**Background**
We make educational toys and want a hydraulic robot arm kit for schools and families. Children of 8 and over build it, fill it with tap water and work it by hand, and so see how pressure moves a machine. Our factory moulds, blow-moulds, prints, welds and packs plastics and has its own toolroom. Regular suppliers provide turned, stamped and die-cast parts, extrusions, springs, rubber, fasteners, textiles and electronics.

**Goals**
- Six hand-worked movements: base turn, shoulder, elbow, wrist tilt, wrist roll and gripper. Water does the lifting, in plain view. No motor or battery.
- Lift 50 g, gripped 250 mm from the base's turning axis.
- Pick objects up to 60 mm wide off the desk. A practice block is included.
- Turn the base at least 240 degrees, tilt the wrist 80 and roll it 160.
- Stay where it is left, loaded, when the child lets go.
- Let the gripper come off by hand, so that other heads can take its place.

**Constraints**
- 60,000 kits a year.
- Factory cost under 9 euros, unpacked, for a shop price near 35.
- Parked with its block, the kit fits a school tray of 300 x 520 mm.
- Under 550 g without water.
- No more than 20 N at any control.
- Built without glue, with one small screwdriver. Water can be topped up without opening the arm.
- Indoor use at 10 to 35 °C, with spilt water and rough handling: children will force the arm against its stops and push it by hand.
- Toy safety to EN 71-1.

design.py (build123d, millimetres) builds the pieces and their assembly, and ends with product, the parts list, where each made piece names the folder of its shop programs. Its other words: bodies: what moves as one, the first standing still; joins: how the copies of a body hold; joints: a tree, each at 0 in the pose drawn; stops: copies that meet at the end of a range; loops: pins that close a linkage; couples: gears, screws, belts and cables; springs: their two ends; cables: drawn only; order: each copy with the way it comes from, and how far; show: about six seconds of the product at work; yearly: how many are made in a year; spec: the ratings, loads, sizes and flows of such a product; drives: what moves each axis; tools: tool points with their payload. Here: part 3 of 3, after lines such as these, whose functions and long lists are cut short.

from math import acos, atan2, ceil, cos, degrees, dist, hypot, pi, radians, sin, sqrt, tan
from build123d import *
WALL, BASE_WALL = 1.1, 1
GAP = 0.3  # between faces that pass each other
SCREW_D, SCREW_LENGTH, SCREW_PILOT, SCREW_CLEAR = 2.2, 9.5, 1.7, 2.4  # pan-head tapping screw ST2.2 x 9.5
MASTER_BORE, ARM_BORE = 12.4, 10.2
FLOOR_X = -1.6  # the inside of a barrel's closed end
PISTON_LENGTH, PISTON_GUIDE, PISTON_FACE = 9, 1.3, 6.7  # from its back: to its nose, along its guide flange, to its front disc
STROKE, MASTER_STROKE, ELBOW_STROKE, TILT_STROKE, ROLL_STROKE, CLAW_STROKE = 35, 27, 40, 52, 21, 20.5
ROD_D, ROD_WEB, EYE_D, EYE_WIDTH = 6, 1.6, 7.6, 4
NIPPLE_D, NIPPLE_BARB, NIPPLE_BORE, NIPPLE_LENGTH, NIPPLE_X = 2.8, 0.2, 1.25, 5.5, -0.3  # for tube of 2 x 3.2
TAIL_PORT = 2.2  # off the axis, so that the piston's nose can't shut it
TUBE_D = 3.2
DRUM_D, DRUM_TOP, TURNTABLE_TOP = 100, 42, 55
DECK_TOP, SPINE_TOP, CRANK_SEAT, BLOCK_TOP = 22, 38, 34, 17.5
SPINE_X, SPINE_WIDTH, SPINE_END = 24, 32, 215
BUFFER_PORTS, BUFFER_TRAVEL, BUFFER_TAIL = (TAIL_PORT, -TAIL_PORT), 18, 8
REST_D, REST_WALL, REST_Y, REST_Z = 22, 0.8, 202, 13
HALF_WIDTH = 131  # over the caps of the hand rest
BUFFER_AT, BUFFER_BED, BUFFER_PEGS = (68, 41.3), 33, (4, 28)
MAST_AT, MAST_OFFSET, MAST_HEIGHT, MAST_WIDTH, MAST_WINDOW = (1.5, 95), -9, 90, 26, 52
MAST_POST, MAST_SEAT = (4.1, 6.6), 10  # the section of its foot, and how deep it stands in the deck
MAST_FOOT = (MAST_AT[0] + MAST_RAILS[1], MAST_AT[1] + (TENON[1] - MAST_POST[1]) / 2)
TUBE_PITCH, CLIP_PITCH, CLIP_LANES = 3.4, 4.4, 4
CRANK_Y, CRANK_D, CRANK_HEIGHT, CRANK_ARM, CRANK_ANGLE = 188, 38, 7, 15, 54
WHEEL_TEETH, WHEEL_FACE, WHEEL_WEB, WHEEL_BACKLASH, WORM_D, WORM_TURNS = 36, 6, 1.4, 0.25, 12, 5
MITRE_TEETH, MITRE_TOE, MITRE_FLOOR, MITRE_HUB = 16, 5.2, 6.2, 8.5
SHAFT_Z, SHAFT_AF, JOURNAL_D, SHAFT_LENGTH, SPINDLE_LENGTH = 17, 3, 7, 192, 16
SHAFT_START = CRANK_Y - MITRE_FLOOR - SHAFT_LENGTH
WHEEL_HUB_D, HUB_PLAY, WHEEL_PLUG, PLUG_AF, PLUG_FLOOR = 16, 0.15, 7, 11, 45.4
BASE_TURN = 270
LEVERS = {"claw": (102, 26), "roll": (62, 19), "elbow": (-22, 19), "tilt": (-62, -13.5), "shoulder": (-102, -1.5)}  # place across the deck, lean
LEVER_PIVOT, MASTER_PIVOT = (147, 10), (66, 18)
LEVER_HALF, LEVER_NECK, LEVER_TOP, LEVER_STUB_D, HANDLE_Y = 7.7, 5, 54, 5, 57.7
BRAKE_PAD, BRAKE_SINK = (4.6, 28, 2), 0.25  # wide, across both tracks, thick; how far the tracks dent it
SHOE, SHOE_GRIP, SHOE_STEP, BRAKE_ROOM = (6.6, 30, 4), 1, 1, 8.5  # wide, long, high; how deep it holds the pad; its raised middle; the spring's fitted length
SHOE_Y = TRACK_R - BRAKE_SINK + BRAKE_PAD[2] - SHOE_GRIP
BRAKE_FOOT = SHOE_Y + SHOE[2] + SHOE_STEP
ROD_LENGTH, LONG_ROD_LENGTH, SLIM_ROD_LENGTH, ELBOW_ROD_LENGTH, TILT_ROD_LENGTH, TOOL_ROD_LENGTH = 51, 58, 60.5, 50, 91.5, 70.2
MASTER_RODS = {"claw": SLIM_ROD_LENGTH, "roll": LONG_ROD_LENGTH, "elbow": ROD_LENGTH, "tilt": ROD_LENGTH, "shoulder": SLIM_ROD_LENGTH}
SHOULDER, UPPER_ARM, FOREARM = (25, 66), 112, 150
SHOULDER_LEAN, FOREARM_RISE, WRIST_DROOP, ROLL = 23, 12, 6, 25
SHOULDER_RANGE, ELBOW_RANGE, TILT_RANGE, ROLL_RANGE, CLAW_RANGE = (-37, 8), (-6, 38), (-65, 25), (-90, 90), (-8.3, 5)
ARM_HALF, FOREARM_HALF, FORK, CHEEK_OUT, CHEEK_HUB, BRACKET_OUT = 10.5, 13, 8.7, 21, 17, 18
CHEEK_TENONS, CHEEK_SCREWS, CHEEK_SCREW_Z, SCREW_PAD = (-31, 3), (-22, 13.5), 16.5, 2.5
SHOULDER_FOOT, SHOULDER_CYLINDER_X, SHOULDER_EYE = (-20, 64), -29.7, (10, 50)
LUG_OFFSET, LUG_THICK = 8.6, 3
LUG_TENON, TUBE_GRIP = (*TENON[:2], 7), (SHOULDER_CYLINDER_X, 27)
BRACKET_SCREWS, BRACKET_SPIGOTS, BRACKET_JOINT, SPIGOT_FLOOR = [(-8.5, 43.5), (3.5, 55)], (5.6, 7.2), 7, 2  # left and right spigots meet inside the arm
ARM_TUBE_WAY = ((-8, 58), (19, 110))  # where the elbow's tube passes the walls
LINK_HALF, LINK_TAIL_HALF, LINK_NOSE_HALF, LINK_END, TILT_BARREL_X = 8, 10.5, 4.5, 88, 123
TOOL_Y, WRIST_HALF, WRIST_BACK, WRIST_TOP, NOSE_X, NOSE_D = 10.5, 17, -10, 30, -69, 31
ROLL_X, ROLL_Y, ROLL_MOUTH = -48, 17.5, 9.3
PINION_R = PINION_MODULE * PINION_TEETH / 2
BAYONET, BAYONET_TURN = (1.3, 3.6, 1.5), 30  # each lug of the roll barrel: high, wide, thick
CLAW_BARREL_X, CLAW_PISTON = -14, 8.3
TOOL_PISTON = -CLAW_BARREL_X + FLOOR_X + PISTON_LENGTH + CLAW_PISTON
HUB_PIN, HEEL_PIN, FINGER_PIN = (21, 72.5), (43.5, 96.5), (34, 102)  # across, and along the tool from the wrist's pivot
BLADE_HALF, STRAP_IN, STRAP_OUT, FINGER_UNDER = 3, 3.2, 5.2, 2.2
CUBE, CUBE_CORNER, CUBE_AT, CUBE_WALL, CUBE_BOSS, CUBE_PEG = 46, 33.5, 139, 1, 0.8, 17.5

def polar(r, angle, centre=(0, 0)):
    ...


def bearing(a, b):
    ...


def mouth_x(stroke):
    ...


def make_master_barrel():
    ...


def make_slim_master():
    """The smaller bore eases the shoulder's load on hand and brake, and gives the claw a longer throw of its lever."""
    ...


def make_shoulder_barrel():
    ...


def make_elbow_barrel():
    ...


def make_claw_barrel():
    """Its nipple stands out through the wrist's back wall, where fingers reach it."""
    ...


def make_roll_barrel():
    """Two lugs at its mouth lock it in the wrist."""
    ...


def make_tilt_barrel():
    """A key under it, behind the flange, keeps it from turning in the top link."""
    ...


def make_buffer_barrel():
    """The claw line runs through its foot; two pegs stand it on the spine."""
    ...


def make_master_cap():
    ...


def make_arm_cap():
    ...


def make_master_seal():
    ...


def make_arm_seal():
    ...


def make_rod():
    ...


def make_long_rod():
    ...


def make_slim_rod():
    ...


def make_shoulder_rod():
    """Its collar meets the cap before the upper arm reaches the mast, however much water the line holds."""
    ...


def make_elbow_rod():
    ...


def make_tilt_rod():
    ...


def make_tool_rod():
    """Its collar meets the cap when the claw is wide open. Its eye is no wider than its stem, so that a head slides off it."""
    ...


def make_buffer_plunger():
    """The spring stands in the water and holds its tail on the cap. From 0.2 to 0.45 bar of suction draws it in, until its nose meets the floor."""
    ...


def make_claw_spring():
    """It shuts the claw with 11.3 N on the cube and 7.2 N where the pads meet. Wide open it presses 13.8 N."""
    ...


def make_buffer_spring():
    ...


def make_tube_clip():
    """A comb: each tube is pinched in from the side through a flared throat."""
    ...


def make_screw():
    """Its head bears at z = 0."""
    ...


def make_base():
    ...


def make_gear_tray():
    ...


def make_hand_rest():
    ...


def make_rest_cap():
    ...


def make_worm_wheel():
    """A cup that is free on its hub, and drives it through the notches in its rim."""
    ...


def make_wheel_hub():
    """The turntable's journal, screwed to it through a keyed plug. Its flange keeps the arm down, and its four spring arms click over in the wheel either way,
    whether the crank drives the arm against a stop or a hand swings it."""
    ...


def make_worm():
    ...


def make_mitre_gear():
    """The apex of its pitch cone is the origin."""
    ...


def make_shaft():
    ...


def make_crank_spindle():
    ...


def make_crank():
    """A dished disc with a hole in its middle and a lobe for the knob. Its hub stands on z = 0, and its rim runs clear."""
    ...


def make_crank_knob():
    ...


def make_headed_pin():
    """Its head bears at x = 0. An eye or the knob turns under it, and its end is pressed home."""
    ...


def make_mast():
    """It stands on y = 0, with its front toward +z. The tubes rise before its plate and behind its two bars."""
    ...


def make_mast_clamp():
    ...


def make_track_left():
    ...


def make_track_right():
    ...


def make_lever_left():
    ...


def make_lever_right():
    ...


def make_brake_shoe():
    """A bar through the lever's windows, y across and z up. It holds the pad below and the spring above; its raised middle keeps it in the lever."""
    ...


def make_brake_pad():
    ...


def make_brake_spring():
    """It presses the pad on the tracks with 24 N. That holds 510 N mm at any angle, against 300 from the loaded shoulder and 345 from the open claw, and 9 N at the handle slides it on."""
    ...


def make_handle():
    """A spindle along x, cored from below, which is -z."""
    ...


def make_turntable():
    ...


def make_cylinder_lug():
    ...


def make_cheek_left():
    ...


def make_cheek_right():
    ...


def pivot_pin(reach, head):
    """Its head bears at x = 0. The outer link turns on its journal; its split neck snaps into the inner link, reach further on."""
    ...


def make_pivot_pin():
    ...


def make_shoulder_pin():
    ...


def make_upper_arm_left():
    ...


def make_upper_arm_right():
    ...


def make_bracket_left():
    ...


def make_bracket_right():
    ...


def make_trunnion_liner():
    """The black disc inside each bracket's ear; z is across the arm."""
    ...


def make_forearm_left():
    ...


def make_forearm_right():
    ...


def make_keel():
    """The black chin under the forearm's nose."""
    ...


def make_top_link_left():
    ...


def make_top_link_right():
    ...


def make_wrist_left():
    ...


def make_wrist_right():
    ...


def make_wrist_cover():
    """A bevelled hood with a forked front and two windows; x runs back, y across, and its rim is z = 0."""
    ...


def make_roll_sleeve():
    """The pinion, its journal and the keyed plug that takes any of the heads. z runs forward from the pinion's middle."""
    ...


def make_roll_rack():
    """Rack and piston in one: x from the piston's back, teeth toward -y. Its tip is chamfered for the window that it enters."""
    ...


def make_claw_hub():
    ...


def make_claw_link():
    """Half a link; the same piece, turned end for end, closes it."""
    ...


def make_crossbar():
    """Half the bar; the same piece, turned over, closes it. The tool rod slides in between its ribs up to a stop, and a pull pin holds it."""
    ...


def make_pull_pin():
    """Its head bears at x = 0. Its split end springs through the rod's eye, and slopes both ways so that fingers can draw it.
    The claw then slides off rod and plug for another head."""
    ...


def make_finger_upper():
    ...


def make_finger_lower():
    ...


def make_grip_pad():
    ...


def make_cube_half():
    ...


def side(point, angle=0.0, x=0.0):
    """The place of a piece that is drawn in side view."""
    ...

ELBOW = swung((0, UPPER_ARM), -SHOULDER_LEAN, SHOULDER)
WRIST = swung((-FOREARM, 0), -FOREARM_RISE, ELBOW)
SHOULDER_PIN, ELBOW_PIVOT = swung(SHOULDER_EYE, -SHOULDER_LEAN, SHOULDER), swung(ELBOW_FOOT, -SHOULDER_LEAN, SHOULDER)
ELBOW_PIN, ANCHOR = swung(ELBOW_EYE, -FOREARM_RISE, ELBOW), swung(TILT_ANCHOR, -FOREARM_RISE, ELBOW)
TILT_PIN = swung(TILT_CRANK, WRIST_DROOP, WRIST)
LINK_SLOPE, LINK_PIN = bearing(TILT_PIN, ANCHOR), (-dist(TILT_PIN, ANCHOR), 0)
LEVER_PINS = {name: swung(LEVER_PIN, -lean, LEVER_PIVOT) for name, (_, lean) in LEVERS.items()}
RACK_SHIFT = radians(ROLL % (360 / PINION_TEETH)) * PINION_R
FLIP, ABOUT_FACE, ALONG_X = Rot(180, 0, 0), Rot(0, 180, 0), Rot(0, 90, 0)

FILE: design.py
AT_SHOULDER, AT_UPPER_ARM, AT_FOREARM = side(SHOULDER), side(SHOULDER, -SHOULDER_LEAN), side(ELBOW, -FOREARM_RISE)
AT_WRIST, AT_LINK = side(WRIST, WRIST_DROOP), side(ANCHOR, LINK_SLOPE)
AT_TOOL = AT_WRIST * Pos(0, TOOL_Y) * Location(Plane((0, 0, 0), x_dir=(0, 0, -1), z_dir=(0, 1, 0))) * Rot(0, -ROLL, 0)
SPINDLE_ANGLE = 180 / MITRE_TEETH
AT_CRANK = Pos(SPINE_X, CRANK_Y, CRANK_SEAT + 0.1) * Rot(0, 0, SPINDLE_ANGLE + CRANK_ANGLE)
AT_MAST = Pos(*MAST_AT, DECK_TOP) * Location(Plane.XZ)
AT_LEVERS = [side(LEVER_PIVOT, -lean, x) for x, lean in LEVERS.values()]
AT_SHOES = [place * Pos(0, SHOE_Y) * Rot(-90, 0, 0) for place in AT_LEVERS]
AT_SCREWS = [  # hub, mast, cheeks, brackets
    Pos(0, 0, PLUG_FLOOR - 1.5) * FLIP,
    Pos(*MAST_FOOT, DECK_TOP - MAST_SEAT - 1) * FLIP,
    *[Pos(way * CHEEK_SCREW_Z, SHOULDER[0] + y, TURNTABLE_TOP - SCREW_PAD) * FLIP for way in (1, -1) for y in CHEEK_SCREWS],
    *[AT_UPPER_ARM * Pos(*spot, BRACKET_JOINT - SPIGOT_FLOOR) * FLIP for spot in BRACKET_SCREWS],
]
AT_CLAW_LINKS = [AT_TOOL * hand * Pos((HUB_PIN[0] + HEEL_PIN[0]) / 2, (HUB_PIN[1] + HEEL_PIN[1]) / 2) * Rot(0, 0, bearing(HUB_PIN, HEEL_PIN)) for hand in (Rot(), ABOUT_FACE)]

# Each cylinder: where its barrel and where its piston's back stand
MASTERS = [side(MASTER_PIVOT, bearing(MASTER_PIVOT, LEVER_PINS[name]), x) for name, (x, _) in LEVERS.items()]
MASTER_PISTONS = [place * Pos(dist(MASTER_PIVOT, pin) - MASTER_RODS[name], 0) for place, (name, pin) in zip(MASTERS, LEVER_PINS.items())]
SHOULDER_BARREL = side(SHOULDER_FOOT, bearing(SHOULDER_FOOT, SHOULDER_PIN), SHOULDER_CYLINDER_X) * FLIP
SHOULDER_PISTON = SHOULDER_BARREL * Pos(dist(SHOULDER_FOOT, SHOULDER_PIN) - SLIM_ROD_LENGTH, 0)
ELBOW_BARREL = side(ELBOW_PIVOT, bearing(ELBOW_PIVOT, ELBOW_PIN)) * FLIP
ELBOW_PISTON = ELBOW_BARREL * Pos(dist(ELBOW_PIVOT, ELBOW_PIN) - ELBOW_ROD_LENGTH, 0)
TILT_BARREL, TILT_PISTON = AT_LINK * Pos(TILT_BARREL_X, 0) * ABOUT_FACE, AT_LINK * Pos(TILT_ROD_LENGTH, 0) * ABOUT_FACE
CLAW_BARREL, CLAW_PISTON_AT = AT_WRIST * Pos(CLAW_BARREL_X, TOOL_Y) * ABOUT_FACE, AT_TOOL * Pos(0, TOOL_PISTON) * Rot(0, 0, 90)
RACK_LINE = AT_WRIST * Pos(ROLL_X, ROLL_Y) * Rot(0, -90, 0)
ROLL_BARREL, ROLL_PISTON = RACK_LINE * Pos(-ROLL_MOUTH - mouth_x(ROLL_STROKE), 0) * Rot(-90, 0, 0), RACK_LINE * Pos(RACK_SHIFT - ROLL_MOUTH - ROLL_STROKE / 2, 0)
BUFFER_BARREL = side(BUFFER_AT, 0, SPINE_X)
BUFFER_PISTON = BUFFER_BARREL * Pos(mouth_x(STROKE) - BUFFER_TAIL, 0)
LARGE_PISTONS = [*MASTER_PISTONS[1:-1], ROLL_PISTON]
SMALL_PISTONS = [SHOULDER_PISTON, ELBOW_PISTON, TILT_PISTON, CLAW_PISTON_AT, BUFFER_PISTON, MASTER_PISTONS[0], MASTER_PISTONS[-1]]
SMALL_BARRELS = [(SHOULDER_BARREL, STROKE), (ELBOW_BARREL, ELBOW_STROKE), (TILT_BARREL, TILT_STROKE), (CLAW_BARREL, CLAW_STROKE), (BUFFER_BARREL, STROKE), (MASTERS[0], MASTER_STROKE), (MASTERS[-1], MASTER_STROKE)]

# The clips ride on the tubes: middle, and the way that the tubes run there
CLIPS = [((-2, 116, 122), 35), ((0, 146, 167), 145), ((0, 86, 186), 168)]
AT_CLIPS = [Location(Plane(middle, x_dir=(1, 0, 0), z_dir=(0, *polar(1, angle)))) for middle, angle in CLIPS]

if __name__ == "__main__":
    track_left, track_right, lever_left, lever_right = make_track_left(), make_track_right(), make_lever_left(), make_lever_right()
    brake_shoe, brake_pad, brake_spring, handle, screw = make_brake_shoe(), make_brake_pad(), make_brake_spring(), make_handle(), make_screw()
    rod, slim_rod, master_barrel, slim_master = make_rod(), make_slim_rod(), make_master_barrel(), make_slim_master()
    master_cap, master_seal, arm_cap, arm_seal = make_master_cap(), make_master_seal(), make_arm_cap(), make_arm_seal()
    rest_cap, mitre_gear, headed_pin, cylinder_lug, trunnion_liner = make_rest_cap(), make_mitre_gear(), make_headed_pin(), make_cylinder_lug(), make_trunnion_liner()
    shoulder_pin, pivot_pin, tube_clip, crossbar, claw_link = make_shoulder_pin(), make_pivot_pin(), make_tube_clip(), make_crossbar(), make_claw_link()
    finger_upper, finger_lower, grip_pad, cube_half = make_finger_upper(), make_finger_lower(), make_grip_pad(), make_cube_half()
    hands = (Rot(), ABOUT_FACE)
    assembly = Compound(children=[
        Location() * make_base(),  # Base-1
        Location() * make_gear_tray(),  # Gear tray-1
        Pos(0, REST_Y, REST_Z) * ALONG_X * make_hand_rest(),  # Hand rest-1
        *[Pos(0, REST_Y, REST_Z) * hand * Pos(HALF_WIDTH, 0) * rest_cap for hand in hands],  # Rest cap
        AT_MAST * make_mast(),  # Mast-1
        AT_MAST * make_mast_clamp(),  # Mast clamp-1
        AT_CRANK * make_crank(),  # Crank-1
        AT_CRANK * Pos(CRANK_ARM, 0, CRANK_HEIGHT + GAP) * make_crank_knob(),  # Crank knob-1
        AT_CRANK * Pos(CRANK_ARM, 0, CRANK_HEIGHT + EYE_WIDTH + 2 * GAP) * Rot(0, -90, 0) * headed_pin,  # Headed pin-1
        Pos(SPINE_X, CRANK_Y, SHAFT_Z + MITRE_FLOOR) * Rot(0, 0, SPINDLE_ANGLE) * make_crank_spindle(),  # Crank spindle-1
        Pos(SPINE_X, CRANK_Y, SHAFT_Z) * Rot(0, 0, SPINDLE_ANGLE) * mitre_gear,  # Mitre gear-1
        Pos(SPINE_X, CRANK_Y, SHAFT_Z) * Rot(90, 0, 0) * mitre_gear,  # Mitre gear-2
        Pos(SPINE_X, SHAFT_START, SHAFT_Z) * Rot(-90, 0, 0) * make_shaft(),  # Shaft-1
        Pos(SPINE_X, 0, SHAFT_Z) * Rot(0, 0, 90) * make_worm(),  # Worm-1
        Pos(0, 0, SHAFT_Z) * make_worm_wheel(),  # Worm wheel-1

        Pos(0, 0, SHAFT_Z) * make_wheel_hub(),  # Wheel hub-1
        *[place * screw for place in AT_SCREWS],  # Screw
        *[side(LEVER_PIVOT, 0, x) * track_left for x, _ in LEVERS.values()],  # Track left
        *[side(LEVER_PIVOT, 0, x) * track_right for x, _ in LEVERS.values()],  # Track right
        *[place * lever_left for place in AT_LEVERS],  # Lever left
        *[place * lever_right for place in AT_LEVERS],  # Lever right
        *[place * brake_shoe for place in AT_SHOES],  # Brake shoe
        *[place * Pos(0, 0, SHOE_GRIP - BRAKE_PAD[2]) * brake_pad for place in AT_SHOES],  # Brake pad
        *[place * Pos(0, 0, BRAKE_FOOT - SHOE_Y) * brake_spring for place in AT_SHOES],  # Brake spring
        *[place * Pos(0, HANDLE_Y) * Location(Plane.ZX) * handle for place in AT_LEVERS],  # Handle
        *[place * master_barrel for place in MASTERS[1:-1]],  # Master barrel
        *[place * slim_master for place in (MASTERS[0], MASTERS[-1])],  # Slim master
        *[place * Pos(mouth_x(MASTER_STROKE), 0) * master_cap for place in MASTERS[1:-1]],  # Master cap
        *[place * master_seal for place in LARGE_PISTONS],  # Master seal
        MASTER_PISTONS[1] * make_long_rod(),  # Long rod-1
        *[place * rod for place in MASTER_PISTONS[2:-1]],  # Rod
        *[place * slim_rod for place in (MASTER_PISTONS[0], MASTER_PISTONS[-1])],  # Slim rod
        BUFFER_BARREL * make_buffer_barrel(),  # Buffer barrel-1
        BUFFER_PISTON * make_buffer_plunger(),  # Buffer plunger-1
        BUFFER_BARREL * Pos(FLOOR_X + 0.14, 0) * ALONG_X * make_buffer_spring(),  # Buffer spring-1
        Location() * make_turntable(),  # Turntable-1
        *[side(SHOULDER_FOOT, 0, SHOULDER_CYLINDER_X + way * LUG_OFFSET) * cylinder_lug for way in (1, -1)],  # Cylinder lug
        AT_SHOULDER * make_cheek_left(),  # Cheek left-1
        AT_SHOULDER * make_cheek_right(),  # Cheek right-1
        *[AT_SHOULDER * hand * Pos(0, 0, CHEEK_HUB + 0.2) * Rot(0, -90, 0) * shoulder_pin for hand in hands],  # Shoulder pin
        SHOULDER_BARREL * make_shoulder_barrel(),  # Shoulder barrel-1
        SHOULDER_PISTON * make_shoulder_rod(),  # Shoulder rod-1
        ELBOW_BARREL * make_elbow_barrel(),  # Elbow barrel-1
        *[place * Pos(mouth_x(stroke), 0) * arm_cap for place, stroke in SMALL_BARRELS],  # Arm cap
        *[place * arm_seal for place in SMALL_PISTONS],  # Arm seal
        AT_UPPER_ARM * make_upper_arm_left(),  # Upper arm left-1
        AT_UPPER_ARM * make_upper_arm_right(),  # Upper arm right-1
        AT_UPPER_ARM * make_bracket_left(),  # Bracket left-1
        AT_UPPER_ARM * make_bracket_right(),  # Bracket right-1
        *[side(ELBOW_PIVOT) * hand * trunnion_liner for hand in hands],  # Trunnion liner
        side(SHOULDER_PIN, 0, SHOULDER_CYLINDER_X - EYE_WIDTH / 2 - GAP) * ALONG_X * headed_pin,  # Headed pin-2
        ELBOW_PISTON * make_elbow_rod(),  # Elbow rod-1
        AT_FOREARM * make_forearm_left(),  # Forearm left-1
        AT_FOREARM * make_forearm_right(),  # Forearm right-1
        AT_FOREARM * make_keel(),  # Keel-1
        *[side(pivot) * hand * Pos(0, 0, half + FORK + 0.2) * Rot(0, -90, 0) * pivot_pin for pivot, half in ((ELBOW, ARM_HALF), (WRIST, FOREARM_HALF)) for hand in hands],  # Pivot pin
        AT_LINK * make_top_link_left(),  # Top link left-1
        AT_LINK * make_top_link_right(),  # Top link right-1
        TILT_BARREL * make_tilt_barrel(),  # Tilt barrel-1
        TILT_PISTON * make_tilt_rod(),  # Tilt rod-1
        *[place * tube_clip for place in AT_CLIPS],  # Tube clip
        AT_WRIST * make_wrist_left(),  # Wrist left-1
        AT_WRIST * make_wrist_right(),  # Wrist right-1
        AT_WRIST * Pos(0, WRIST_TOP) * Rot(-90, 0, 0) * make_wrist_cover(),  # Wrist cover-1
        ROLL_BARREL * make_roll_barrel(),  # Roll barrel-1
        ROLL_PISTON * make_roll_rack(),  # Roll rack-1
        AT_TOOL * Pos(0, -ROLL_X) * Location(Plane.ZX) * make_roll_sleeve(),  # Roll sleeve-1
        CLAW_BARREL * make_claw_barrel(),  # Claw barrel-1
        CLAW_PISTON_AT * ALONG_X * make_claw_spring(),  # Claw spring-1
        CLAW_PISTON_AT * make_tool_rod(),  # Tool rod-1
        AT_TOOL * make_claw_hub(),  # Claw hub-1
        *[AT_TOOL * hand * crossbar for hand in hands],  # Crossbar
        AT_TOOL * Pos(0, TOOL_PISTON + TOOL_ROD_LENGTH, STRAP_OUT) * Rot(0, -90, 0) * Rot(90, 0, 0) * make_pull_pin(),  # Pull pin-1
        *[place * hand * claw_link for place in AT_CLAW_LINKS for hand in hands],  # Claw link
        *[AT_TOOL * hand * finger_upper for hand in hands],  # Finger upper
        *[AT_TOOL * hand * finger_lower for hand in hands],  # Finger lower
        *[AT_TOOL * hand * grip_pad for hand in hands],  # Grip pad
        *[AT_TOOL * Pos(0, CUBE_AT) * hand * cube_half for hand in hands],  # Cube half
    ])

YELLOW, DARK, BLACK, PALE, GREY = "#fbe116 plastic", "#45484a plastic", "#2e3032 plastic", "#ececee plastic", "#b4b6ba plastic"
AMBER, BLUE, ACETAL = "translucent #f9c518 plastic", "translucent #12b2ee plastic", "acetal (POM)"
MADE = [
    ("ABS", DARK, ["Base", "Gear tray", "Mast", "Cheek left", "Cheek right", "Top link left", "Top link right", "Wrist left", "Wrist right", "Track left", "Track right"]),
    ("ABS", BLACK, ["Trunnion liner", "Keel", "Claw hub"]),
    ("ABS", YELLOW, ["Hand rest", "Crank", "Lever left", "Lever right", "Brake shoe", "Turntable", "Cylinder lug", "Upper arm left", "Upper arm right", "Bracket left", "Bracket right",
                     "Forearm left", "Forearm right", "Wrist cover", "Crossbar", "Claw link", "Finger upper", "Finger lower"]),
    ("ABS", PALE, ["Rest cap", "Mast clamp", "Crank knob", "Handle", "Tube clip"]),
    ("PP", AMBER, ["Master barrel", "Slim master", "Shoulder barrel", "Elbow barrel", "Tilt barrel", "Roll barrel", "Claw barrel", "Buffer barrel"]),
    ("PP", YELLOW, ["Master cap", "Arm cap"]),
    ("PP", BLUE, ["Cube half"]),
    ("TPE", "black rubber", ["Grip pad"]),
    ("rubber EPDM", "black rubber", ["Master seal", "Arm seal", "Brake pad"]),
    (ACETAL, GREY, ["Rod", "Long rod", "Slim rod", "Shoulder rod", "Elbow rod", "Tilt rod", "Tool rod", "Buffer plunger"]),
    (ACETAL, PALE, ["Headed pin", "Shoulder pin", "Pivot pin", "Mitre gear", "Worm", "Roll rack", "Wheel hub"]),
    (ACETAL, YELLOW, ["Pull pin"]),
    ("PA6", PALE, ["Worm wheel", "Roll sleeve"]),
    ("aluminium 6061-T6", "aluminium", ["Shaft", "Crank spindle"]),
    ("stainless steel 304", "stainless steel", ["Claw spring", "Buffer spring", "Brake spring"]),
]
PIECES = {name: {"folder": name.lower().replace(" ", "_"), "material": material, "finish": finish} for material, finish, names in MADE for name in names}
PIECES["Screw"] = {"bought": f"TAPPING {SCREW_D}x{SCREW_LENGTH}"}


# ---------------------------------------------------------------- what moves
def point(place, x=0.0, y=0.0, z=0.0):
    return list((place * Pos(x, y, z)).position)


def way(place, x=1.0, y=0.0, z=0.0):
    return [b - a for a, b in zip(point(place), point(place, x, y, z))]


def hinge(name, on, moves, at, axis=(-1, 0, 0), **more):
    return {"name": name, "type": "hinge", "on": on, "moves": moves, "at": list(at), "axis": list(axis), **more}


def slide(name, on, moves, place, **more):
    return {"name": name, "type": "slide", "on": on, "moves": moves, "at": point(place), "axis": way(place), **more}


def loop(first, second, at, axis=(1, 0, 0)):
    return {"between": [first, second], "at": list(at), "axis": list(axis)}


RACK_RATE = radians(1) * PINION_R  # mm of rack for each degree of roll
# The water that a master pushes out pushes its slave's rod out, by the ratio of their areas
BORES = {name: MASTER_BORE if name == "roll" else ARM_BORE for name in LEVERS}
MASTER_BORES = {name: ARM_BORE if name in ("claw", "shoulder") else MASTER_BORE for name in LEVERS}
SLAVE_RODS = {"claw": "Tool rod-1", "roll": "Roll rack-1", "elbow": "Elbow rod-1", "tilt": "Tilt rod-1", "shoulder": "Shoulder rod-1"}
SLAVE_BARRELS = {name: f"{name.capitalize()} barrel-1" for name in LEVERS}
slave_joint = lambda name: "claw" if name == "claw" else f"{name} piston"
brake = lambda name: [f"{piece}-{list(LEVERS).index(name) + 1}" for piece in ("Brake pad", "Track left")]  # it holds its lever, and the joint only through the water
MASTER_PARTS = {  # rod, barrel, cap, seal
    "claw": ("Slim rod-1", "Slim master-1", "Arm cap-6", "Arm seal-6"),
    "roll": ("Long rod-1", "Master barrel-1", "Master cap-1", "Master seal-1"),
    "elbow": ("Rod-1", "Master barrel-2", "Master cap-2", "Master seal-2"),
    "tilt": ("Rod-2", "Master barrel-3", "Master cap-3", "Master seal-3"),
    "shoulder": ("Slim rod-2", "Slim master-2", "Arm cap-7", "Arm seal-7"),
}
SMALL_CYLINDERS = [(SLAVE_RODS[name], SLAVE_BARRELS[name], f"Arm cap-{k}", f"Arm seal-{k}") for k, name in enumerate(("shoulder", "elbow", "tilt", "claw"), 1)]
SMALL_CYLINDERS.append(("Buffer plunger-1", "Buffer barrel-1", "Arm cap-5", "Arm seal-5"))
screws = lambda *numbers: [f"Screw-{k}" for k in numbers]
HANDS = {"far": (1, AT_TOOL), "near": (2, AT_TOOL * ABOUT_FACE)}
CLAW_NORMAL, TOOL_AXIS = way(AT_TOOL, 0, 0, 1), way(AT_TOOL, 0, 1, 0)

BODIES = {
    "base": ["Base-1"],
    "crank": ["Crank-1", "Headed pin-1", "Crank spindle-1", "Mitre gear-1"],
    "knob": ["Crank knob-1"],
    "worm shaft": ["Shaft-1", "Mitre gear-2", "Worm-1"],
    "buffer piston": ["Buffer plunger-1", "Arm seal-5"],
    "turntable": ["Turntable-1", "Wheel hub-1", "Worm wheel-1", "Cylinder lug-1", "Cylinder lug-2", "Cheek left-1", "Cheek right-1", *screws(1, 3, 4, 5, 6)],  # one body until the clutch slips
    "shoulder barrel": ["Shoulder barrel-1", "Arm cap-1"],
    "shoulder rod": ["Shoulder rod-1", "Arm seal-1"],
    "upper arm": ["Upper arm left-1", "Upper arm right-1", "Bracket left-1", "Bracket right-1", "Trunnion liner-1", "Trunnion liner-2", "Headed pin-2", *screws(7, 8),
                  "Shoulder pin-1", "Shoulder pin-2", "Pivot pin-1", "Pivot pin-2", "Tube clip-1", "Tube clip-2"],  # the clips ride on the tubes, and on no link
    "elbow barrel": ["Elbow barrel-1", "Arm cap-2"],
    "elbow rod": ["Elbow rod-1", "Arm seal-2"],
    "forearm": ["Forearm left-1", "Forearm right-1", "Keel-1", "Pivot pin-3", "Pivot pin-4", "Tube clip-3"],
    "wrist": ["Wrist left-1", "Wrist right-1", "Wrist cover-1", "Roll barrel-1", "Claw barrel-1", "Arm cap-4", "Claw spring-1"],
    "top link": ["Top link left-1", "Top link right-1", "Tilt barrel-1", "Arm cap-3"],
    "tilt rod": ["Tilt rod-1", "Arm seal-3"],
    "roll rack": ["Roll rack-1", "Master seal-4"],
    "claw hub": ["Claw hub-1", "Roll sleeve-1"],
    "tool rod": ["Tool rod-1", "Arm seal-4", "Crossbar-1", "Crossbar-2", "Pull pin-1"],
    "cube": ["Cube half-1", "Cube half-2"],
}
# The base's turn ends at the turntable's lug, where the wheel's clutch slips. Every other axis ends where its own piston meets the floor and,
# the other way, where piston or collar meets the cap, the roll's piston the wrist's wall, or the wrist's ears the forearm.
JOINTS = [
    hinge("base turn", "base", "turntable", (0, 0, DRUM_TOP), (0, 0, 1), range=[-BASE_TURN / 2, BASE_TURN / 2]),
    hinge("shoulder", "turntable", "upper arm", (0, *SHOULDER), range=list(SHOULDER_RANGE), holds_by=brake("shoulder")),
    hinge("elbow", "upper arm", "forearm", (0, *ELBOW), range=list(ELBOW_RANGE), holds_by=brake("elbow")),
    hinge("tilt", "forearm", "wrist", (0, *WRIST), range=list(TILT_RANGE), holds_by=brake("tilt")),
    hinge("roll", "wrist", "claw hub", point(AT_TOOL, 0, -ROLL_X), [-v for v in TOOL_AXIS], range=list(ROLL_RANGE)),
    slide("claw", "claw hub", "tool rod", CLAW_PISTON_AT, range=list(CLAW_RANGE), after={"cube": 70}),
    slide("cube", "claw hub", "cube", AT_TOOL * Pos(0, CUBE_AT) * Rot(0, 0, 90), range=[0, 70], loose=True),  # only the pads' friction holds it, and it has no guide
    hinge("crank", "base", "crank", point(AT_CRANK), (0, 0, 1)),
    hinge("knob", "crank", "knob", point(AT_CRANK, CRANK_ARM, 0, CRANK_HEIGHT + 2), (0, 0, 1)),
    hinge("worm shaft", "base", "worm shaft", (SPINE_X, 0, SHAFT_Z), (0, 1, 0)),
    slide("buffer", "base", "buffer piston", BUFFER_PISTON, range=[-BUFFER_TRAVEL, 0], holds_by="load"),
    hinge("shoulder barrel", "turntable", "shoulder barrel", point(SHOULDER_BARREL)),
    slide("shoulder piston", "shoulder barrel", "shoulder rod", SHOULDER_PISTON),
    hinge("elbow barrel", "upper arm", "elbow barrel", point(ELBOW_BARREL)),
    slide("elbow piston", "elbow barrel", "elbow rod", ELBOW_PISTON),
    hinge("top link", "wrist", "top link", (0, *TILT_PIN)),
    slide("tilt piston", "top link", "tilt rod", TILT_PISTON),
    slide("roll piston", "wrist", "roll rack", ROLL_PISTON),
]
LOOPS = [loop("shoulder rod", "upper arm", (SHOULDER_CYLINDER_X, *SHOULDER_PIN)), loop("elbow rod", "forearm", (0, *ELBOW_PIN)), loop("tilt rod", "forearm", (0, *ANCHOR))]
COUPLES = [
    {"follows": "worm shaft", "drive": "crank", "ratio": 1, "between": ["Mitre gear-2", "Mitre gear-1"]},
    {"follows": "base turn", "drive": "worm shaft", "ratio": -1 / WHEEL_TEETH, "between": ["Worm wheel-1", "Worm-1"]},
    {"follows": "roll piston", "drive": "roll", "ratio": RACK_RATE, "between": ["Roll rack-1", "Roll sleeve-1"]},
]
for hand, (k, place) in HANDS.items():
    BODIES[f"{hand} finger"] = [f"Finger upper-{k}", f"Finger lower-{k}", f"Grip pad-{k}"]
    BODIES[f"{hand} link"] = [f"Claw link-{2 * k - 1}", f"Claw link-{2 * k}"]
    JOINTS += [hinge(f"{hand} finger", "tool rod", f"{hand} finger", point(place, *FINGER_PIN), CLAW_NORMAL), hinge(f"{hand} link", "claw hub", f"{hand} link", point(place, *HUB_PIN), CLAW_NORMAL)]
    LOOPS.append(loop(f"{hand} link", f"{hand} finger", point(place, *HEEL_PIN), CLAW_NORMAL))
for k, (name, (x, _)) in enumerate(LEVERS.items(), 1):
    lever, barrel, piston = f"{name} lever", f"{name} master", f"{name} master piston"
    BODIES[lever] = [f"Lever left-{k}", f"Lever right-{k}", f"Brake shoe-{k}", f"Brake pad-{k}", f"Brake spring-{k}", f"Handle-{k}"]
    BODIES[barrel] = list(MASTER_PARTS[name][1:3])
    BODIES[piston] = list(MASTER_PARTS[name][::3])
    JOINTS += [hinge(lever, "base", lever, (x, *LEVER_PIVOT), holds_by=brake(name)), hinge(barrel, "base", barrel, (x, *MASTER_PIVOT)), slide(piston, barrel, piston, MASTER_PISTONS[k - 1])]
    LOOPS.append(loop(piston, lever, (x, *LEVER_PINS[name])))
    COUPLES.append({"follows": piston, "drive": slave_joint(name), "ratio": -(BORES[name] / MASTER_BORES[name]) ** 2, "cable": True})  # the master leads, and pushes water through a tube

# ---------------------------------------------------------------- how it holds together
JOINS = [[a, b, "press"] for a, b in [  # the roll barrel is held by its bayonet, and its press fit only keeps it from turning
    ("Gear tray-1", "Base-1"), ("Rest cap-1", "Hand rest-1"), ("Rest cap-2", "Hand rest-1"), ("Rest cap-1", "Base-1"), ("Rest cap-2", "Base-1"), ("Mast-1", "Base-1"), ("Mast clamp-1", "Mast-1"),
    ("Buffer barrel-1", "Base-1"), ("Headed pin-1", "Crank-1"), ("Crank spindle-1", "Crank-1"), ("Crank spindle-1", "Mitre gear-1"), ("Shaft-1", "Mitre gear-2"), ("Shaft-1", "Worm-1"),
    ("Wheel hub-1", "Turntable-1"), ("Cylinder lug-1", "Turntable-1"), ("Cylinder lug-2", "Turntable-1"), ("Cheek left-1", "Turntable-1"), ("Cheek right-1", "Turntable-1"),
    ("Upper arm left-1", "Upper arm right-1"), ("Trunnion liner-1", "Bracket left-1"), ("Trunnion liner-2", "Bracket right-1"),
    ("Headed pin-2", "Bracket right-1"), ("Forearm left-1", "Forearm right-1"), ("Keel-1", "Forearm left-1"), ("Top link left-1", "Top link right-1"), ("Wrist left-1", "Wrist right-1"),
    ("Wrist cover-1", "Wrist left-1"), ("Wrist cover-1", "Wrist right-1"), ("Roll barrel-1", "Wrist right-1"), ("Claw hub-1", "Roll sleeve-1"), ("Crossbar-1", "Crossbar-2"),
    ("Claw link-1", "Claw link-2"), ("Claw link-3", "Claw link-4"), ("Finger upper-1", "Finger lower-1"), ("Finger upper-2", "Finger lower-2"), ("Cube half-1", "Cube half-2")]]
JOINS += [[f"Shoulder pin-{k}", f"Upper arm {hand}-1", "snap"] for k, hand in ((1, "left"), (2, "right"))]
JOINS += [[f"Pivot pin-{k}", f"{shell}-1", "snap"] for k, shell in enumerate(("Upper arm left", "Upper arm right", "Forearm left", "Forearm right"), 1)]
JOINS += [[cap, barrel, "snap"] for _, barrel, cap, _ in (*SMALL_CYLINDERS, *MASTER_PARTS.values())]
JOINS.append(["Pull pin-1", "Tool rod-1", "snap"])
for k in range(1, len(LEVERS) + 1):
    JOINS += [[f"Lever left-{k}", f"Lever right-{k}", "press"], [f"Handle-{k}", f"Lever left-{k}", "press"], [f"Brake pad-{k}", f"Brake shoe-{k}", "press"],
              [f"Track left-{k}", f"Track right-{k}", "press"], [f"Track left-{k}", "Base-1", "press"], [f"Track right-{k}", "Base-1", "press"]]


# ---------------------------------------------------------------- tubes
def stop(body, place, x=0.0, y=0.0, z=0.0, along=None):
    """A point that a tube passes, and its direction there if something guides it."""
    return body, point(place, x, y, z), along and way(place, *along)


def cable(d, finish, stops):
    near = lambda k: Vector(stops[min(max(k, 0), len(stops) - 1)][1])
    free = lambda k: list(((near(k + 1) - near(k)).normalized() if k < len(stops) - 1 else Vector()) + ((near(k) - near(k - 1)).normalized() if k else Vector()))
    return {"d": d, "finish": finish, "through": [[body, at, list(Vector(along or free(k)).normalized())] for k, (body, at, along) in enumerate(stops)]}


def nipple_tip(body, barrel, bore, out):
    return stop(body, barrel, NIPPLE_X, bore / 2 + WALL + NIPPLE_LENGTH, 0, (0, out, 0))


def tail_tip(body, barrel, spot, out):
    return stop(body, barrel, FLOOR_X - WALL - NIPPLE_LENGTH, *spot, (-out, 0, 0))


def up_the_mast(lane):
    return [stop("base", AT_MAST, MAST_OFFSET + lane * TUBE_PITCH, y, TUBE_D / 2 + 0.45, (0, 1, 0)) for y in (MAST_WINDOW - 4, MAST_HEIGHT - 1)]


def through_clip(k, lane):
    return [stop(("upper arm", "upper arm", "forearm")[k], AT_CLIPS[k], lane * CLIP_PITCH, 0, z, (0, 0, 1)) for z in (-2, 2)]


def bight(lane, count=None):
    """The slack for the base's turn hangs on the far side: 220 from mast to clip, where the ends of the turn need 205."""
    return [stop(body, ROOM, *polar(lane * CLIP_PITCH, twist, (x, y)), z) for body, x, y, z, twist in BIGHT[:count]]


def slack_loop(lane, back):
    """The bight, and the loop behind the elbow."""
    return [*bight(lane), *through_clip(0, lane), stop("upper arm", ROOM, lane * CLIP_PITCH, back, 146), *through_clip(1, lane)]


def along_forearm(lane, z):
    return [*through_clip(2, lane), stop("forearm", AT_FOREARM, -35, 20.3, z), stop("forearm", AT_FOREARM, -95, 21.4, z * 1.15)]


ROOM = Location()
BIGHT = [("base", -11, 96, 126, 25), ("base", -28, 110, 136, 45), ("base", -50, 134, 131, 43), ("base", -65, 151, 113, 43), ("base", -62, 148, 94, 43),  # place, and how the row of tubes lies
         ("base", -44, 129, 87, 43), ("upper arm", -25, 111, 96, 40), ("upper arm", -9, 105.5, 111, 15)]
OUTLETS = {name: nipple_tip(f"{name} master", place, MASTER_BORES[name], 1) for name, place in zip(LEVERS, MASTERS)}
on_deck = lambda *points: [stop("base", ROOM, *p) for p in points]
TO_BUFFER = [OUTLETS["claw"], *on_deck((92, 60, 43), (70, 54, 38), (48, 50, 41), (33, 49, 41.5)), tail_tip("base", BUFFER_BARREL, (0, BUFFER_PORTS[0]), -1)]
TUBES = {
    "claw": [tail_tip("base", BUFFER_BARREL, (0, BUFFER_PORTS[1]), 1), *on_deck((12, 52, 43), (2, 66, 48), (-0.7, 84, 56)), *up_the_mast(2), *slack_loop(1.5, 153), *along_forearm(0.5, 7),
             stop("forearm", AT_FOREARM, -116, 22, 9), stop("forearm", AT_FOREARM, -134, 22, 6), stop("wrist", AT_WRIST, 7, 14.5, 1.5), tail_tip("wrist", CLAW_BARREL, (TAIL_PORT, 0), -1)],
    "roll": [OUTLETS["roll"], *on_deck((53, 62, 46), (30, 66, 53), (5, 76, 59), (-3.8, 87, 63)), *up_the_mast(1), *slack_loop(0.5, 157), *along_forearm(-0.5, -7),
             stop("wrist", AT_WRIST, 28, 20, -26), stop("wrist", AT_WRIST, -5, 19, -36), nipple_tip("wrist", ROLL_BARREL, MASTER_BORE, -1)],
    "elbow": [OUTLETS["elbow"], *on_deck((-18, 66, 44), (-8.5, 85, 55)), *up_the_mast(0), *slack_loop(-0.5, 152), stop("upper arm", ROOM, -2, 116, 177),
              stop("upper arm", AT_UPPER_ARM, *ARM_TUBE_WAY[1], 0, (-0.55, -0.85, 0)), stop("upper arm", AT_UPPER_ARM, 9, 88), stop("upper arm", AT_UPPER_ARM, 3, 67),
              stop("upper arm", AT_UPPER_ARM, *ARM_TUBE_WAY[0], 0, (-0.9, -0.4, 0)), nipple_tip("elbow barrel", ELBOW_BARREL, ARM_BORE, -1)],
    "tilt": [OUTLETS["tilt"], *on_deck((-52, 66, 46), (-22, 75, 56), (-11, 85, 62)), *up_the_mast(-1), *slack_loop(-1.5, 154), stop("top link", ROOM, -5, 139, 187),
             stop("top link", ROOM, -2, 137, 206), stop("top link", ROOM, -TAIL_PORT, 124, 209), stop("top link", ROOM, -TAIL_PORT, 109, 200.5), tail_tip("top link", TILT_BARREL, (0, TAIL_PORT), -1)],
    "shoulder": [OUTLETS["shoulder"], *on_deck((-92, 64, 43), (-56, 78, 44), (-24, 83, 49), (-15, 88, 59)), *up_the_mast(-2), *bight(-2.5, 4), stop("base", ROOM, -66, 130, 91),
                 stop("turntable", ROOM, -48, 92, 76), stop("turntable", ROOM, -34, 48, 61), *[stop("turntable", ROOM, TUBE_GRIP[0], TUBE_GRIP[1] + y, 58, (0, -1, 0)) for y in (4, -4)],
                 stop("turntable", ROOM, SHOULDER_CYLINDER_X, 13, 57), stop("turntable", ROOM, SHOULDER_CYLINDER_X, -4, 48.6), nipple_tip("shoulder barrel", SHOULDER_BARREL, ARM_BORE, -1)],
}
TAIL_SPOTS = {"claw": (TAIL_PORT, 0), "tilt": (0, TAIL_PORT)}  # the slaves that are fed through their foot
SLAVES = {"claw": ("tool rod", CLAW_PISTON_AT, CLAW_BARREL), "roll": ("roll rack", ROLL_PISTON, ROLL_BARREL), "elbow": ("elbow rod", ELBOW_PISTON, ELBOW_BARREL),
          "tilt": ("tilt rod", TILT_PISTON, TILT_BARREL), "shoulder": ("shoulder rod", SHOULDER_PISTON, SHOULDER_BARREL)}

THROUGH_BUFFER = [stop("base", BUFFER_BARREL, FLOOR_X + x, 0, z) for x, z in ((0.3, BUFFER_PORTS[0]), (2, 0), (0.3, BUFFER_PORTS[1]))]


def water(k, name):
    """The water in a circuit, from the master piston's tip through the tube to the slave piston's."""
    line, (body, piston, barrel) = TO_BUFFER + THROUGH_BUFFER + TUBES[name] if name == "claw" else TUBES[name], SLAVES[name]
    port = stop(line[-1][0], barrel, FLOOR_X + 0.2, *TAIL_SPOTS[name], (1, 0, 0)) if name in TAIL_SPOTS else stop(line[-1][0], barrel, NIPPLE_X, 3, 0, (0, -1, 0))
    return cable(0.5, "clear", [stop(f"{name} master piston", MASTER_PISTONS[k], -PISTON_LENGTH - 0.5), stop(line[0][0], MASTERS[k], NIPPLE_X, 3, 0, (0, 1, 0)), *line,
                                port, stop(body, piston, -PISTON_LENGTH - 0.5)])


# There are no electrics. Each lever's master feeds one slave through soft PVC tube of 2 x 3.2, at 2 bar in use; the claw line passes the buffer.
# Pressure lifts each link and opens the claw. Weight or the claw's spring brings it back, helped by suction; the roll is drawn back by suction alone, 0.5 bar with the payload.
CABLES = [cable(TUBE_D, AMBER, stops) for stops in (TO_BUFFER, *TUBES.values())] + [water(k, name) for k, name in enumerate(LEVERS)]


# ---------------------------------------------------------------- the order of assembly
UP, DOWN, LEFT, RIGHT, FRONT, BACK = (0, 0, 1), (0, 0, -1), (1, 0, 0), (-1, 0, 0), (0, -1, 0), (0, 1, 0)


def put(copies, come=None, far=30):
    step = {"put": [copies] if isinstance(copies, str) else copies}
    return {**step, "from": list(come), "travel": far} if come else step


def group(name, *steps):
    return {"group": name, "steps": list(steps)}


def piston_group(place, stem, seal):
    """The greased seal is stretched over the piston's cone."""
    return [put(stem), put(seal, way(place, -1), 12)]


def cylinder_group(name, place, stem, barrel, cap, seal):
    """The cap is threaded over the rod's eye, and the barrel is pushed over the piston until the cap snaps."""
    return group(name, *piston_group(place, stem, seal), put(cap, way(place), 95), put(barrel, way(place, -1), 75))


# The tubes are then pinched into the clips and pushed on the masters' nipples. A circuit is refilled there, with no housing opened.
ORDER = []
for k, name in enumerate(LEVERS, 1):
    ORDER += [
        cylinder_group(f"{name} master", MASTERS[k - 1], *MASTER_PARTS[name]),
        group(f"{name} brake", put(f"Brake shoe-{k}"), put(f"Brake pad-{k}", way(AT_SHOES[k - 1], 0, 0, -1), 10), put(f"Brake spring-{k}", way(AT_SHOES[k - 1], 0, 0, 1), 10)),
        group(f"{name} lever unit", put(f"Lever left-{k}"), put(f"@{name} master", RIGHT), put(f"@{name} brake", RIGHT), put(f"Lever right-{k}", RIGHT),
              put(f"Handle-{k}", way(AT_LEVERS[k - 1], 0, 1), 12), put(f"Track left-{k}", LEFT), put(f"Track right-{k}", RIGHT)),
    ]
ORDER += [cylinder_group(f"{name} cylinder", SMALL_BARRELS[k][0], *SMALL_CYLINDERS[k]) for k, name in enumerate(("shoulder", "elbow", "tilt"))]
TOOL_BACK, CLAW_UNDER, WRIST_UP = [-v for v in TOOL_AXIS], [-v for v in CLAW_NORMAL], way(AT_WRIST, 0, 1)
ORDER += [
    group("claw cylinder", *piston_group(CLAW_PISTON_AT, "Tool rod-1", "Arm seal-4"), put("Claw spring-1", TOOL_AXIS, 80), put("Arm cap-4", TOOL_AXIS, 80), put("Claw barrel-1", TOOL_BACK, 40), put("Roll sleeve-1", TOOL_AXIS, 70)),
    group("buffer", *piston_group(BUFFER_PISTON, "Buffer plunger-1", "Arm seal-5"), put("Buffer spring-1", FRONT, 35), put("Buffer barrel-1", FRONT, 55), put("Arm cap-5", BACK, 15)),
    group("roll piston", *piston_group(ROLL_PISTON, "Roll rack-1", "Master seal-4")),
    group("crank", put("Crank-1"), put("Crank spindle-1", DOWN), put("Crank knob-1", UP), put("Headed pin-1", UP)),
    group("worm shaft", put("Shaft-1"), put("Worm-1", FRONT), put("Mitre gear-2", BACK)),
    group("gear tray", put("Gear tray-1"), put("@worm shaft", UP)),
    group("wheel", put("Wheel hub-1"), put("Worm wheel-1", UP, 45)),
    group("hand rest", put("Hand rest-1"), put("Rest cap-1", LEFT), put("Rest cap-2", RIGHT)),
    group("mast", put("Mast-1"), put("Mast clamp-1", BACK, 10)),
    group("turntable", put("Turntable-1"), put("Cheek left-1", UP), put("Cheek right-1", UP), put(screws(3, 4, 5, 6), DOWN)),
    group("left bracket", put("Bracket left-1"), put("Trunnion liner-1", RIGHT, 10)),
    group("right bracket", put("Bracket right-1"), put("Trunnion liner-2", LEFT, 10)),
    group("top link", put("Top link left-1"), put("@tilt cylinder", RIGHT), put("Top link right-1", RIGHT)),
    group("left wrist", put("Wrist left-1"), put("@claw cylinder", RIGHT)),
    group("far finger", put("Finger upper-1"), put("Grip pad-1", CLAW_UNDER), put("Finger lower-1", CLAW_UNDER)),
    group("near finger", put("Finger upper-2"), put("Grip pad-2", CLAW_NORMAL), put("Finger lower-2", CLAW_NORMAL)),
    group("claw", put("Crossbar-1"), put("@far finger", CLAW_UNDER), put("@near finger", CLAW_UNDER), put("Crossbar-2", CLAW_UNDER),
          put("Claw link-1", CLAW_NORMAL), put("Claw link-3", CLAW_UNDER), put("Claw hub-1", TOOL_BACK), put("Claw link-2", CLAW_UNDER), put("Claw link-4", CLAW_NORMAL)),
    group("cube", put("Cube half-1"), put("Cube half-2", CLAW_UNDER)),
    put("Base-1"), put("@turntable", UP), put("@wheel", DOWN, 60), put("Screw-1", DOWN, 60), put("@crank", UP), put("Mitre gear-1", DOWN, 40),
    put("@gear tray", DOWN, 40), put("@hand rest", DOWN, 40),
    *[put(f"@{name} lever unit", UP, 50) for name in LEVERS], put("@buffer", UP), put("@mast", UP), put("Screw-2", DOWN),
    group("shoulder foot", put("@shoulder cylinder"), put("Cylinder lug-1", LEFT, 10), put("Cylinder lug-2", RIGHT, 10)),
    put("@shoulder foot", UP),
    group("upper arm", put("Upper arm left-1"), put("Upper arm right-1", RIGHT), put("@left bracket", LEFT), put("@elbow cylinder", RIGHT), put("@right bracket", RIGHT, 40), put(screws(7, 8), RIGHT, 40)),
    put("@upper arm", way(AT_UPPER_ARM, 0, 1), 60), put("Shoulder pin-1", LEFT), put("Shoulder pin-2", RIGHT), put("Headed pin-2", RIGHT),
    group("left forearm", put("Forearm left-1"), put("Keel-1", RIGHT)),
    put("@left forearm", LEFT), put("@top link", RIGHT), put("Forearm right-1", RIGHT), put("Pivot pin-1", LEFT), put("Pivot pin-2", RIGHT),
    put("@left wrist", LEFT, 40), put("Wrist right-1", RIGHT, 40), put("Pivot pin-3", LEFT), put("Pivot pin-4", RIGHT),
    put("@roll piston", RIGHT, 50), {**put("Roll barrel-1", RIGHT, 45), "turn": {"at": point(ROLL_BARREL), "axis": list(RIGHT), "angle": BAYONET_TURN}},
    put("Wrist cover-1", WRIST_UP, 15), put("@claw", TOOL_AXIS, 45), put("Pull pin-1", CLAW_NORMAL, 20),
    put([f"Tube clip-{k}" for k in (1, 2, 3)], LEFT),  # they are pinched on the tubes
    put("@cube", TOOL_AXIS, 60),
]

# ---------------------------------------------------------------- ratings and show
BAR, MOST_BAR = 2, 7  # from 17 N at a handle, less what brake and seals take; from 30 N on the slim master against a stop
BARRELS = [*SLAVE_BARRELS.values(), "Buffer barrel-1", *[parts[1] for parts in MASTER_PARTS.values()]]
push = lambda bore: round(BAR / 10 * pi * bore ** 2 / 4)


def port_flow(barrel, bore):
    return {"of": "water", "bar": BAR, "in": point(barrel, NIPPLE_X, bore / 2 + WALL + NIPPLE_LENGTH - 0.5), "out": point(barrel, FLOOR_X + 1), "bore": 1}


FLOWS = [port_flow(place, bore) for place, bore in zip(MASTERS, MASTER_BORES.values())] + [port_flow(SLAVES[name][2], BORES[name]) for name in LEVERS if name not in TAIL_SPOTS]
FLOWS += [{"of": "water", "bar": BAR, "in": point(SLAVES[name][2], FLOOR_X - WALL - NIPPLE_LENGTH + 0.5, *spot), "out": point(SLAVES[name][2], FLOOR_X + 1), "bore": 1} for name, spot in TAIL_SPOTS.items()]
SHOW = [(900, -17.5, 0, -60, -25, 0, 1.4), (900, -17.5, 0, -60, -25, 5, 0.5), (900, -17.5, 0, -60, -25, 0, 0.5), (0, -30, 34, 0, 20, 0, 1.2), (-2520, -10, 30, -20, 80, 0, 1.4), (0, 0, 0, 0, 0, 0, 1.2)]

product = {
    "name": "Hydraulic robot arm kit",
    "yearly": 60000,
    "pieces": PIECES,
    "bodies": BODIES,
    "joins": JOINS,
    "joints": JOINTS,
    "stops": [{"joint": "shoulder", "at": SHOULDER_RANGE[1], "between": ["Shoulder rod-1", "Arm cap-1"]}],
    "loops": LOOPS,
    "couples": COUPLES,
    "springs": [{"copy": "Claw spring-1", "from": ["tool rod", point(CLAW_PISTON_AT)], "to": ["wrist", point(CLAW_BARREL, mouth_x(CLAW_STROKE))]},
                {"copy": "Buffer spring-1", "from": ["buffer piston", point(BUFFER_PISTON, -PISTON_FACE)], "to": ["base", point(BUFFER_BARREL, FLOOR_X + 0.15)]}],
    "cables": CABLES,
    "order": ORDER,
    "drives": [{"joint": slave_joint(name), "by": [SLAVE_BARRELS[name], SLAVE_RODS[name]], "rated": push(BORES[name]), "peak": 1.5 * push(BORES[name]), "speed": 30} for name in LEVERS],  # a hand powers each through its master
    "tools": [{"on": "Claw hub-1", "at": point(AT_TOOL, 0, CUBE_AT), "payload_kg": 0.05}],
    "show": [{"move": dict(zip(("crank", "shoulder", "elbow", "tilt", "roll", "claw"), pose)), "seconds": seconds} for *pose, seconds in SHOW],
    "spec": {
        "grams": 438 + 12,
        "size": [260, 460, None],
        "flows": FLOWS,
        "loads": [{"in": barrel, "bar": MOST_BAR} for barrel in BARRELS],
    },
}
